Laboratories that copy DNA by thermal cycling need a single-use 0.2 ml PCR tube with an attached dome cap. Staff fill it by pipette, close it with one thumb, cycle it under a heated lid and open it again. Nothing may escape while it is hot, and the opening thumb must not touch the wet side of the cap. The sample should be visible. Tubes are sold open, in bulk bags, and must fit the blocks, racks and rotors that laboratories already own.

| Subject | Target or limit |
|---|---|
| Volume | 50 million a year |
| Price | €10 per 1,000 at most, bagged |
| Mass | 0.22 g at most |
| Contents | 0.2 ml, clear of the closed cap |
| Outside profile (fixed) | 21 mm from rim top to tip; rim 7 mm; cone 17° included, 6.0 mm across at 11 mm above the tip before rounding |
| Block wells (fixed) | 17°; from 5.6 mm wide and 10 deep to 6.4 wide and 13 deep; the tip must not touch bottom |
| Racks (fixed) | Holes 6.3 to 6.6 mm, pitch 9 mm, every hole filled with closed tubes |
| Heated lid (fixed) | Meets the cap 2 to 3.5 mm above the rim |
| Heat | Crosses the wall touching the block in 1 s at most |
| Temperature | Cycled closed, 4 to 99 °C; stored at −20 °C; autoclaved open, 121 °C for 15 minutes |
| Tightness | Stays shut and sealed at 99 °C without help from the lid |
| Thumb force | Closing 25 N, opening 20 N at most |
| Reuse of cap | 10 openings at room temperature |
| Centrifuge | 10,000 × g at room temperature with 0.2 ml at 1.2 g/ml, hung by the rim in a 6.6 mm hole |
| Wiping | 70% ethanol, dilute bleach |

## Design

**What the hot tube has to hold**

1. **Pressure sets the closure.** At 99 °C water vapour gives 0.98 bar, and air warmed from 20 °C gives 1.0 × 372/293 = 1.27 bar. That is 1.25 bar above the room. The entering plug also compresses the air a little, so I take 1.4 bar. On a 5.4 mm bore this pushes with 0.14 MPa × 22.9 mm² = 3.2 N. The cap must hold this while soft, yet open cold under 20 N.

**One piece or two**

2. **Tube and cap are one moulding.** A separate cap on a pin needs a second mould and 50 million joining operations a year. At one cent a tube that loses. The cap therefore hangs on a strap that bends.

3. **The material is natural medical polypropylene.** It survives 121 °C, ethanol and bleach, and a thin web of it folds repeatedly. Polyethylene hinges as well but softens too near 121 °C. Polycarbonate stands the heat but cracks in a thin fold. No pigment is added, so the sample shows.

**Getting heat in through the cone**

4. **The cone wall is 0.27 mm.** Heat crosses in about t²/α. With α near 0.117 mm²/s this is 0.6 s, and 0.7 s at the top of the contact, where the wall reaches 0.29 mm. A 0.4 mm wall would take 1.4 s. The bottom is 0.4 mm thick, but it hangs clear of the well.

5. **The cone seats before the tip.** It is 5.6 mm across at 9.66 mm above the tip, so a 10 mm deep well leaves 0.34 mm below. The 6.4 × 13 mm well leaves 0.66 mm.

6. **The barrel wall thickens upward**, from about 0.35 mm at the shoulder to 0.55 mm near the bead. This feeds the thin cone from a thicker section and backs the seal. About 0.29 ml fits below the closed plug.

**A plug that pulls itself home**

7. **The plug snaps behind a bead.** A plain plug would rely on friction. With an estimated 40 N of squeeze and friction of 0.2 it holds 8 N cold, and perhaps a fifth of that hot: 1.6 N against 3.2 N. So the bore carries a 5.32 mm bead, and the plug a 5.49 mm band that drops behind it into the 5.4 mm bore.
   - The band keeps 0.09 mm of squeeze on the diameter. The plug's 5.36 mm waist bears on the bead, which makes a second seal.
   - Passing the bead takes 0.17/5.32 = 3.2% of strain, shared by plug and barrel.

8. **The snap is set at about twice the working push.** Cold pull-out is estimated at 32 N, and a fifth of that hot is 6.4 N. The opening cap tips on the rim, so the thumb needs 32 × 3.4/7.6 = 14 N. Three times the push would need about 21 N, over the limit.

9. **Plug and dome are hollow.** Behind its rounded end the plug wall is about 0.4 to 0.45 mm, so it can give at the bead. Filling both would add 66 mm³, or 0.06 g, and bring the tube to 0.24 g.

**Folding the cap on to the axis**

10. **The fold lies half way, 6.6 mm from each axis**, so the plug lands on the bore after 180°. A scoop under the strap leaves a 0.25 mm web. A plain 0.45 mm strap would be (0.45/0.25)³ = 5.8 times stiffer there and would not fix where it folds. The strap widens from 2.2 to 3.0 mm at the web, which gives the melt and the pull 0.75 mm² instead of 0.55.

11. **The strap's face lies 0.1 mm below the rim's top.** Folded, its two arms have 0.2 mm between them.

12. **The rack limits the strap's length.** The fold reaches 6.6 mm from the tube's axis and the tab 5.8 mm, 12.4 mm together. Diagonal neighbours stand 12.7 mm apart. A fold at 7.5 mm would clash. A shorter strap swings the plug in on a tighter arc.

13. **The strap must give sideways.** On a rigid hinge the band would run about 0.25 mm into the far side of the throat. The mouth opens to 6.0 mm with a rounded throat, which steers the plug in while the strap flexes.

**Lid above, thumb beside**

14. **The cap carries a spherical dome of 2.8 mm radius.** Its crown stands 2.8 mm above the rim, inside the lid's range. Drops run back down its curved inside.

15. **A curved shield stands between the thumb and the plug.** It is 0.6 mm high, as the rim is thick, and hangs 0.3 mm outside the rim, with 1.2 mm of tab beyond it for the thumb. A 2.3 mm shield would cover all but 0.3 mm of the plug, but in a 6.6 mm hole it would land on a flat rack 1.3 mm before the rim seats. So 2.0 mm of plug stands past the shield, and a thumb that follows the cap up could touch it. The tab therefore reaches as far out as the racks allow, 5.8 mm, which leaves 0.3 mm between neighbours; at 5.4 mm the thumb would have only 0.8 mm beyond the shield. Staff must try whether that keeps the thumb off; if not, I have to ask the buyer whether an opening tool will do.

**Making 50 million**

- **Process:** injection moulding, open, in 32 to 64 cavities. At 8 s a shot, 32 cavities give 14,400 an hour, so the year takes about 3,500 hours.
- **Draw:** everything leaves along the tube's axis, without side cores. The mould parts in the strap's face, so no seam crosses the cone or the seals.
- **Draft:** 0.5° in the bore, 1° inside the plug, 2° on rim, plate, strap and shield.
- **Undercuts:** the bead (0.04 mm a side) and the band (0.065 mm a side) are stripped warm. Their flanks stay under 30°. The cavity leaves first so the barrel can swell, and the dome's pin draws back so the plug can shrink.
- **Gate:** on the rim, opposite the strap. A gate at the tip would feed the thick rim and the cap through the 0.27 mm cone. The gate sits in a flat 0.15 mm deep on the rim's edge, so its 0.1 mm nub ends 0.05 mm inside the 7 mm rim and leaves 0.35 mm inside the shield. On the round edge it would stand 0.1 mm outside the rim. The flat runs down through the flare under the rim, so that the cavity can leave. There, over 2 mm or a tenth of the way round, the rim has hardly any seat on a 6.6 mm hole.
- **Bought parts:** none, only resin, about 9 tonnes a year plus runners.

**Order of work**

1. Mould the tube with its cap open.
2. Draw back the cavity, then the dome's pin. Strip rim, strap and plate together so that the web carries nothing.
3. Part the tube from its runner.
4. Sample for wall, leaks and cap force.
5. Bag open. The user makes the first fold.

**Check against the brief**

| Target | Verdict |
|---|---|
| Volume | Met on paper: 3,500 hours with 32 cavities |
| Price | Not costed; one piece, one resin and no side cores serve it, but resin, machine hours, mould and bagging must be added up before release |
| Mass | Met: 0.18 g against 0.22 g |
| Contents | Met: about 0.29 ml below the plug for 0.2 ml |
| Outside profile | Met: the gate's flat keeps the nub 0.05 mm inside the 7 mm rim, but narrows the rim's seat there; rounding brings the shoulder itself to 5.9 mm |
| Wells | Met: 0.34 to 0.66 mm under the tip |
| Racks | Met in 6.6 mm holes with hinges turned diagonally, 0.3 mm apart. A 6.6 mm hole has room for 1.0 mm under the closed cap, so the shield clears a flat rack by 1.0 − 0.6 = 0.4 mm; a 2.3 mm shield would land 1.3 mm before the rim seats. In 6.3 mm holes the barrel seats before the rim and may cling. This is still open: tubes must be closed in such a rack and lifted out, and if they stick the barrel must be made slimmer |
| Lid | Met: 2.8 mm, between 2 and 3.5 mm |
| Heat | Met: 0.7 s at the thickest contact, of 1 s allowed |
| Temperature | To be tested, above all the seal after autoclaving |
| Tightness | To be tested; estimated hold 4.8 to 6.4 N against 3.2 N |
| Thumb force | To be tested; estimates 14 N closing and 14 N opening, and about 18 N each at the tightest squeeze, where high friction could take opening past 20 N and closing to 25 N. To rule that out, the bead or the upper limit of squeeze must come down, and the hot hold be worked out afresh |
| Ten openings | To be tested |
| Centrifuge | To be tested. The shield clears a flat-topped adapter by 1.0 − 0.6 = 0.4 mm; a 2.3 mm shield would land before the rim and take 0.42 g × 98.1 N/g = 41 N, enough to lever the cap open. The rim now takes those 41 N and must sink less than 0.4 mm. Hoop stress in the cone is 1.26 MPa × 1.61/0.267 = 7.6 MPa, but the rim's seat, which the gate's flat narrows over a tenth of its length, is not worked out and must be before the mould is released |
| Wiping | Met by the resin |

**Trade-offs I accept**

- The squeeze must stay within ±0.03 mm, which is close for a common mould. This is not settled until samples from every cavity are measured; where they miss, the plug's steel must be corrected.
- Nothing latches the cap open. The web springs it partly back, and an open cap overhangs its neighbours.
- The hinge must not be worked at −20 °C.
- The low shield clears flat racks and rotor adapters, but leaves 2.0 mm of the plug's side open to the thumb.

That last one I accept only if the staff's trial shows that the thumb stays off the plug. Until then it holds up the release of the mould.

design.py (build123d, millimetres) builds the pieces and their assembly, and ends with product, the parts list, where each made piece names the folder of its shop programs. Its other words: bodies: what moves as one, the first standing still; holds_by: the pair that keeps a setting, or hand, or load; stops: copies that meet at the end of a range; order: each copy with the way it comes from, and how far; show: about six seconds of the product at work; stands: false if it is held, hung or bolted down; tube: a soft hose that may be pinched shut; limbs: a latch, tab or flap that bends as part of its piece; yearly: how many are made in a year; spec: the ratings, loads, sizes and flows of such a product.

FILE: design.py
from math import cos, radians, sqrt, tan

from build123d import *


# Body: length, rim, shoulder and cone are the standard "tube 0.2", whose cone bears in a cycler's well before the tip
LENGTH = 21
RIM_D, RIM_T, COLLAR_H = 7, 0.6, 0.5
BARREL_D, SHOULDER_D = 6.5, 6
CONE_L, CONE_ANGLE = 11, 17
SHOULDER_BLEND, TIP_BLEND, THROAT_BLEND = 25, 1, 1
MOUTH_D, THROAT_D, LEAD_IN = 6, 5.5, 0.7
BORE_D, BEAD_D = 5.4, 5.32  # the cap's band snaps past the bead; band and bead each seal all round
CONE_WALL, FLOOR = 0.27, 0.4
BORE_DRAFT, PLUG_DRAFT, DRAFT = 0.5, 1, 2
EDGE_R, CORNER_R = 0.1, 0.2
NUB_R, NUB_L, NUB_ANGLE = 0.3, 0.1, 30  # what is left of the gate, on the rim opposite the hinge
GATE_FLAT = 0.15  # depth of the flat on the rim's edge, which keeps the nub inside the rim's circle

# Cap, lying open as it is moulded
CAP_OFFSET = 13.2
PLATE_T = 0.8
TAB_REACH, TAB_R = 5.8, 2.6
DOME_R = 2.8
PLUG_D, PLUG_BORE, PLUG_H, PLUG_NOSE = 5.4, 4.5, 2.6, 0.2
BAND_AT, BAND_R, WAIST_R = 2.3, 0.2, 0.4
SQUEEZE = 0.09  # of the seated band, on the diameter, plus or minus 0.03
SHIELD_R, SHIELD_T, SHIELD_W, SHIELD_H = 3.8, 0.8, 3.6, RIM_T  # ends level with the rim, clear of a flat rack

# Strap with its living hinge
STRAP_W, STRAP_T = 2.2, 0.45
STRAP_DROP = 0.1  # below the rim's top: room inside the fold
SWELL_W, SWELL_L, FLARE_L = 3, 1.8, 1.1
SCOOP_L = 1.6
WEB_T = 0.25

HINGE_X = -CAP_OFFSET / 2
STRAP_Z = LENGTH - STRAP_DROP
SEAT_Z = LENGTH - BAND_AT
CAP_FACE = Plane((-CAP_OFFSET, 0, LENGTH))
NUB_END = Vector(RIM_D / 2 - GATE_FLAT + NUB_L, 0, STRAP_Z)


def slope(angle):
    return tan(radians(angle))


def bore_r(z):
    """Radius of the sealing bore at height z."""
    return BORE_D / 2 - (SEAT_Z - z) * slope(BORE_DRAFT)


def ogee_length(step, crest_r, foot_r):
    """Length of an S of two arcs that steps aside by step."""
    return sqrt(step * (2 * (crest_r + foot_r) - step))


def ogee(crest, foot, crest_r, foot_r):
    """Draw that S, from a crest down to its foot."""
    upper = TangentArc(crest, crest + (foot - crest) * crest_r / (crest_r + foot_r), tangent=(0, -1))
    TangentArc(upper @ 1, foot, tangent=upper % 1)


def blend(section, corners, radius):
    """Round the given corners of a section."""
    fillet([section.vertices().sort_by_distance(corner)[0] for corner in corners], radius)


def body_section():
    """Half section of rim, barrel, cone and bottom."""
    taper = slope(CONE_ANGLE / 2)
    tip_r = SHOULDER_D / 2 - CONE_L * taper
    inner_r = tip_r - CONE_WALL / cos(radians(CONE_ANGLE / 2))
    knee_z = (bore_r(0) - inner_r) / (taper - slope(BORE_DRAFT))
    tip, shoulder = (tip_r, 0), (SHOULDER_D / 2, CONE_L)
    neck = (BARREL_D / 2, LENGTH - RIM_T - COLLAR_H)
    rim_under, rim_top = (RIM_D / 2 - RIM_T * slope(DRAFT), LENGTH - RIM_T), (RIM_D / 2, LENGTH)
    mouth, throat = (MOUTH_D / 2, LENGTH), (THROAT_D / 2, LENGTH - LEAD_IN)
    bead = Vector(BEAD_D / 2, SEAT_Z + ogee_length((BORE_D - BEAD_D) / 2, EDGE_R, BAND_R))
    seat = Vector(BORE_D / 2, SEAT_Z)
    knee, floor = (bore_r(knee_z), knee_z), (inner_r + FLOOR * taper, FLOOR)
    with BuildSketch() as section:
        with BuildLine():
            Polyline(seat, knee, floor, (0, FLOOR), (0, 0), tip, shoulder, neck, rim_under, rim_top, mouth, throat)
            # The bead: a long ramp on the way in, and a short flank that bears on the back of the shut band
            TangentArc(bead, throat, tangent=(0, 1))
            ogee(bead, seat, EDGE_R, BAND_R)
        make_face()
        blend(section, [tip], TIP_BLEND)
        blend(section, [floor], TIP_BLEND - CONE_WALL)
        blend(section, [shoulder, knee], SHOULDER_BLEND)
        blend(section, [rim_top, mouth], EDGE_R)
        blend(section, [throat], THROAT_BLEND)
    return section.sketch


def plug_section():
    """Half section of the plug with its sealing band, standing on the plate's face."""
    outer, inner = PLUG_D / 2, PLUG_BORE / 2
    crest = Vector((BORE_D + SQUEEZE) / 2, BAND_AT)
    undercut = crest.X - outer + BAND_AT * slope(BORE_DRAFT)
    waist = crest - Vector(undercut, ogee_length(undercut, BAND_R, WAIST_R))
    nose, lip = (crest.X - PLUG_NOSE, PLUG_H), (inner + PLUG_H * slope(PLUG_DRAFT), PLUG_H)
    with BuildSketch() as section:
        with BuildLine():
            Polyline(nose, lip, (inner, 0), (outer + CORNER_R, 0))
            root = RadiusArc((outer + CORNER_R, 0), (outer, CORNER_R), CORNER_R)
            Line(root @ 1, waist)
            ogee(crest, waist, BAND_R, WAIST_R)
            TangentArc(crest, nose, tangent=(0, 1))
        make_face()
    return section.sketch


def strap_outline():
    """The strap from rim to plate, swelling in width about the hinge."""
    end = (CAP_OFFSET - MOUTH_D) / 2 - EDGE_R
    wide, narrow = Vector(SWELL_L / 2, SWELL_W / 2), Vector(SWELL_L / 2 + FLARE_L, STRAP_W / 2)
    with BuildSketch() as outline:
        with BuildLine():
            Polyline(wide, (0, SWELL_W / 2), (0, 0), (end, 0), (end, STRAP_W / 2), narrow)
            flare = TangentArc(narrow, (narrow + wide) / 2, tangent=(-1, 0))
            TangentArc(flare @ 1, wide, tangent=flare % 1)
        make_face()
        mirror(about=Plane.YZ)
        mirror(about=Plane.XZ)
    return outline.sketch


def strap():
    """The strap, scooped from below down to the hinge's web."""
    face = Plane((HINGE_X, 0, STRAP_Z), z_dir=(0, 0, -1), x_dir=(1, 0, 0))
    with BuildPart() as band:
        with BuildSketch(face):
            add(strap_outline())
        extrude(amount=STRAP_T)
        draft(band.faces().sort_by(Axis.Z)[1:-1], face, DRAFT)
        with BuildSketch(Plane.XZ.shift_origin(face.origin)):
            with BuildLine():
                scoop = ThreePointArc((-SCOOP_L / 2, -STRAP_T), (0, -WEB_T), (SCOOP_L / 2, -STRAP_T))
                Line(scoop @ 1, scoop @ 0)
            make_face()
        extrude(amount=SWELL_W, both=True, mode=Mode.SUBTRACT)
    return band.part


def shield():
    """A short curved wall on the tab, which hangs outside the rim when the cap is shut."""
    with BuildPart() as wall:
        with BuildSketch(CAP_FACE):
            Circle(SHIELD_R + SHIELD_T)
            Circle(SHIELD_R, mode=Mode.SUBTRACT)
            Rectangle(TAB_REACH, SHIELD_W, align=(Align.MAX, Align.CENTER), mode=Mode.INTERSECT)
        extrude(amount=SHIELD_H)
        draft(wall.faces().sort_by(Axis.Z)[1:-1], CAP_FACE, DRAFT)
        fillet(wall.edges() - wall.faces().sort_by(Axis.Z)[0].edges(), CORNER_R)
    return wall.part


def make_tube():
    with BuildPart() as tube:
        # Cap plate with its thumb tab
        with BuildSketch(CAP_FACE):
            Circle(RIM_D / 2)
            with Locations((TAB_R - TAB_REACH, 0)):
                Circle(TAB_R)
            make_hull()
        extrude(amount=-PLATE_T, taper=DRAFT)
        fillet(tube.faces().sort_by(Axis.Z)[0].edges(), CORNER_R)
        fillet(tube.faces().sort_by(Axis.Z)[-1].edges(), EDGE_R)

        # Hollow dome
        with Locations(CAP_FACE):
            Sphere(DOME_R, arc_size2=0, align=(Align.CENTER, Align.CENTER, Align.MAX))
            Sphere(PLUG_BORE / 2, mode=Mode.SUBTRACT)

        # Plug, shield and strap
        with BuildSketch(Plane.XZ):
            with Locations((-CAP_OFFSET, LENGTH)):
                add(plug_section())
        revolve(axis=Axis(CAP_FACE.origin, CAP_FACE.z_dir))
        add(shield())
        add(strap())

        # Body
        with BuildSketch(Plane.XZ):
            add(body_section())
        revolve(axis=Axis.Z)

        # Flat for the gate, drafted and cut down through the collar so that the cavity can leave
        with Locations((RIM_D / 2 - GATE_FLAT, 0, LENGTH)):
            Box(RIM_T, RIM_D, 2 * (RIM_T + COLLAR_H), rotation=(0, DRAFT, 0),
                align=(Align.MIN, Align.CENTER, Align.CENTER), mode=Mode.SUBTRACT)

        # Gate nub: half a cone below the parting, which narrows to where the runner breaks off
        with BuildSketch(Plane(NUB_END)):
            root_l = 2 * NUB_L
            Polygon((0, 0), (-root_l, 0), (-root_l, -NUB_R - root_l * slope(NUB_ANGLE)), (0, -NUB_R), align=None)
        revolve(axis=Axis(NUB_END, (1, 0, 0)), revolution_arc=180)
    return tube.part


if __name__ == "__main__":
    assembly = Compound(children=[
        Location((0, 0, 0)) * make_tube(),  # Tube-1
    ])

BACK, SHUT = -96, 180  # bent back until the dome meets the barrel; pressed home
SEAL = ["cap", "Tube-1"]  # the band snaps behind the bead and seals in the bore as the plate lands on the rim
CROWN = [-CAP_OFFSET, 0, LENGTH - DOME_R]
THUMB = [-CAP_OFFSET - SHIELD_R - SHIELD_T / 2, 0, LENGTH + SHIELD_H]  # the shield's end, lowest on the shut tab
BARREL = [0, -BARREL_D / 2, LENGTH - 2]
BAR = 1.4  # vapour and trapped air at 99 C: the hot snap holds twice that, and then lifts as the relief

product = {
    "name": "0.2 ml PCR tube with attached dome cap",
    "yearly": 50000000,
    # Natural polypropylene, without pigment: hazy, and clearest in the thin cone
    "pieces": {"Tube": {"folder": "tube", "material": "PP medical", "finish": "translucent off-white plastic"}},
    "bodies": {"tube": ["Tube-1"]},
    "limbs": [{"name": "cap", "of": "Tube-1", "at": [HINGE_X, 0, LENGTH], "axis": [0, 1, 0], "range": [BACK, SHUT],
               "box": [[-CAP_OFFSET - RIM_D, -RIM_D, LENGTH - 2 * DOME_R], [HINGE_X, RIM_D, LENGTH + 2 * PLUG_H]],
               "holds_by": SEAL}],
    "stops": [{"joint": "cap", "at": end, "between": ["cap", "Tube-1"]} for end in (BACK, SHUT)],
    "order": [{"put": ["Tube-1"]}],
    "show": [{"move": {"cap": 160}, "seconds": 1.8}, {"move": {"cap": SHUT}, "seconds": 0.8},
             {"move": {"cap": SHUT}, "seconds": 1}, {"move": {"cap": 160}, "seconds": 0.6},
             {"move": {"cap": 0}, "seconds": 1.8}],
    "stands": False,
    "spec": {
        "size": [CAP_OFFSET + TAB_REACH + NUB_END.X, RIM_D, LENGTH + PLUG_H],
        "grams": 0.18,
        "mates": [["Tube-1", "tube 0.2"]],
        "wetted": ["Tube-1"],
        "meets": ["water", "ethanol", "bleach", "autoclave"],
        "range_c": [-20, 121],  # autoclaved with the cap open; the hinge is not worked cold
        "bar": BAR,
        "rcf": 10000,  # full, hanging by its collar in a rotor's adapter: 8 MPa in the cone
        "loads": [{"in": "Tube-1", "bar": BAR}],
        "acts": [
            {"act": "tube into hole", "mate": "tube 0.2 hole", "from": 0, "to": CONE_L, "grip": "Tube-1", "at": BARREL,
             "by": ["cone seating in the well"], "source": "worked",
             "curve": [[0, 0], [CONE_L - 0.2, 0], [CONE_L, 1]]},
            {"act": "snap cap close", "joint": "cap", "from": 0, "to": SHUT, "grip": "cap", "at": CROWN,
             "hold": "Tube-1", "by": [SEAL], "source": "worked",
             "curve": [[0, 0], [90, 0.15], [166, 0.3], [171, 11], [175, 14], [178.5, 13], [179.3, 0], [179.8, -9],
                       [SHUT, 1]]},
            {"act": "tube from hole", "mate": "tube 0.2 hole", "from": 0, "to": CONE_L, "grip": "Tube-1", "at": BARREL,
             "by": ["cone sticking in the well"], "source": "worked",
             "curve": [[0, 1], [0.2, 0.002], [CONE_L, 0.002]]},
            {"act": "snap cap open", "joint": "cap", "from": SHUT, "to": 0, "grip": "cap", "at": THUMB,
             "hold": "Tube-1", "by": [SEAL], "source": "worked",
             "curve": [[SHUT, 0], [179.7, 14], [178.5, 5.5], [175, 4], [171, 2], [166, -0.1], [90, 0], [0, 0.1]]},
        ],
    },
}
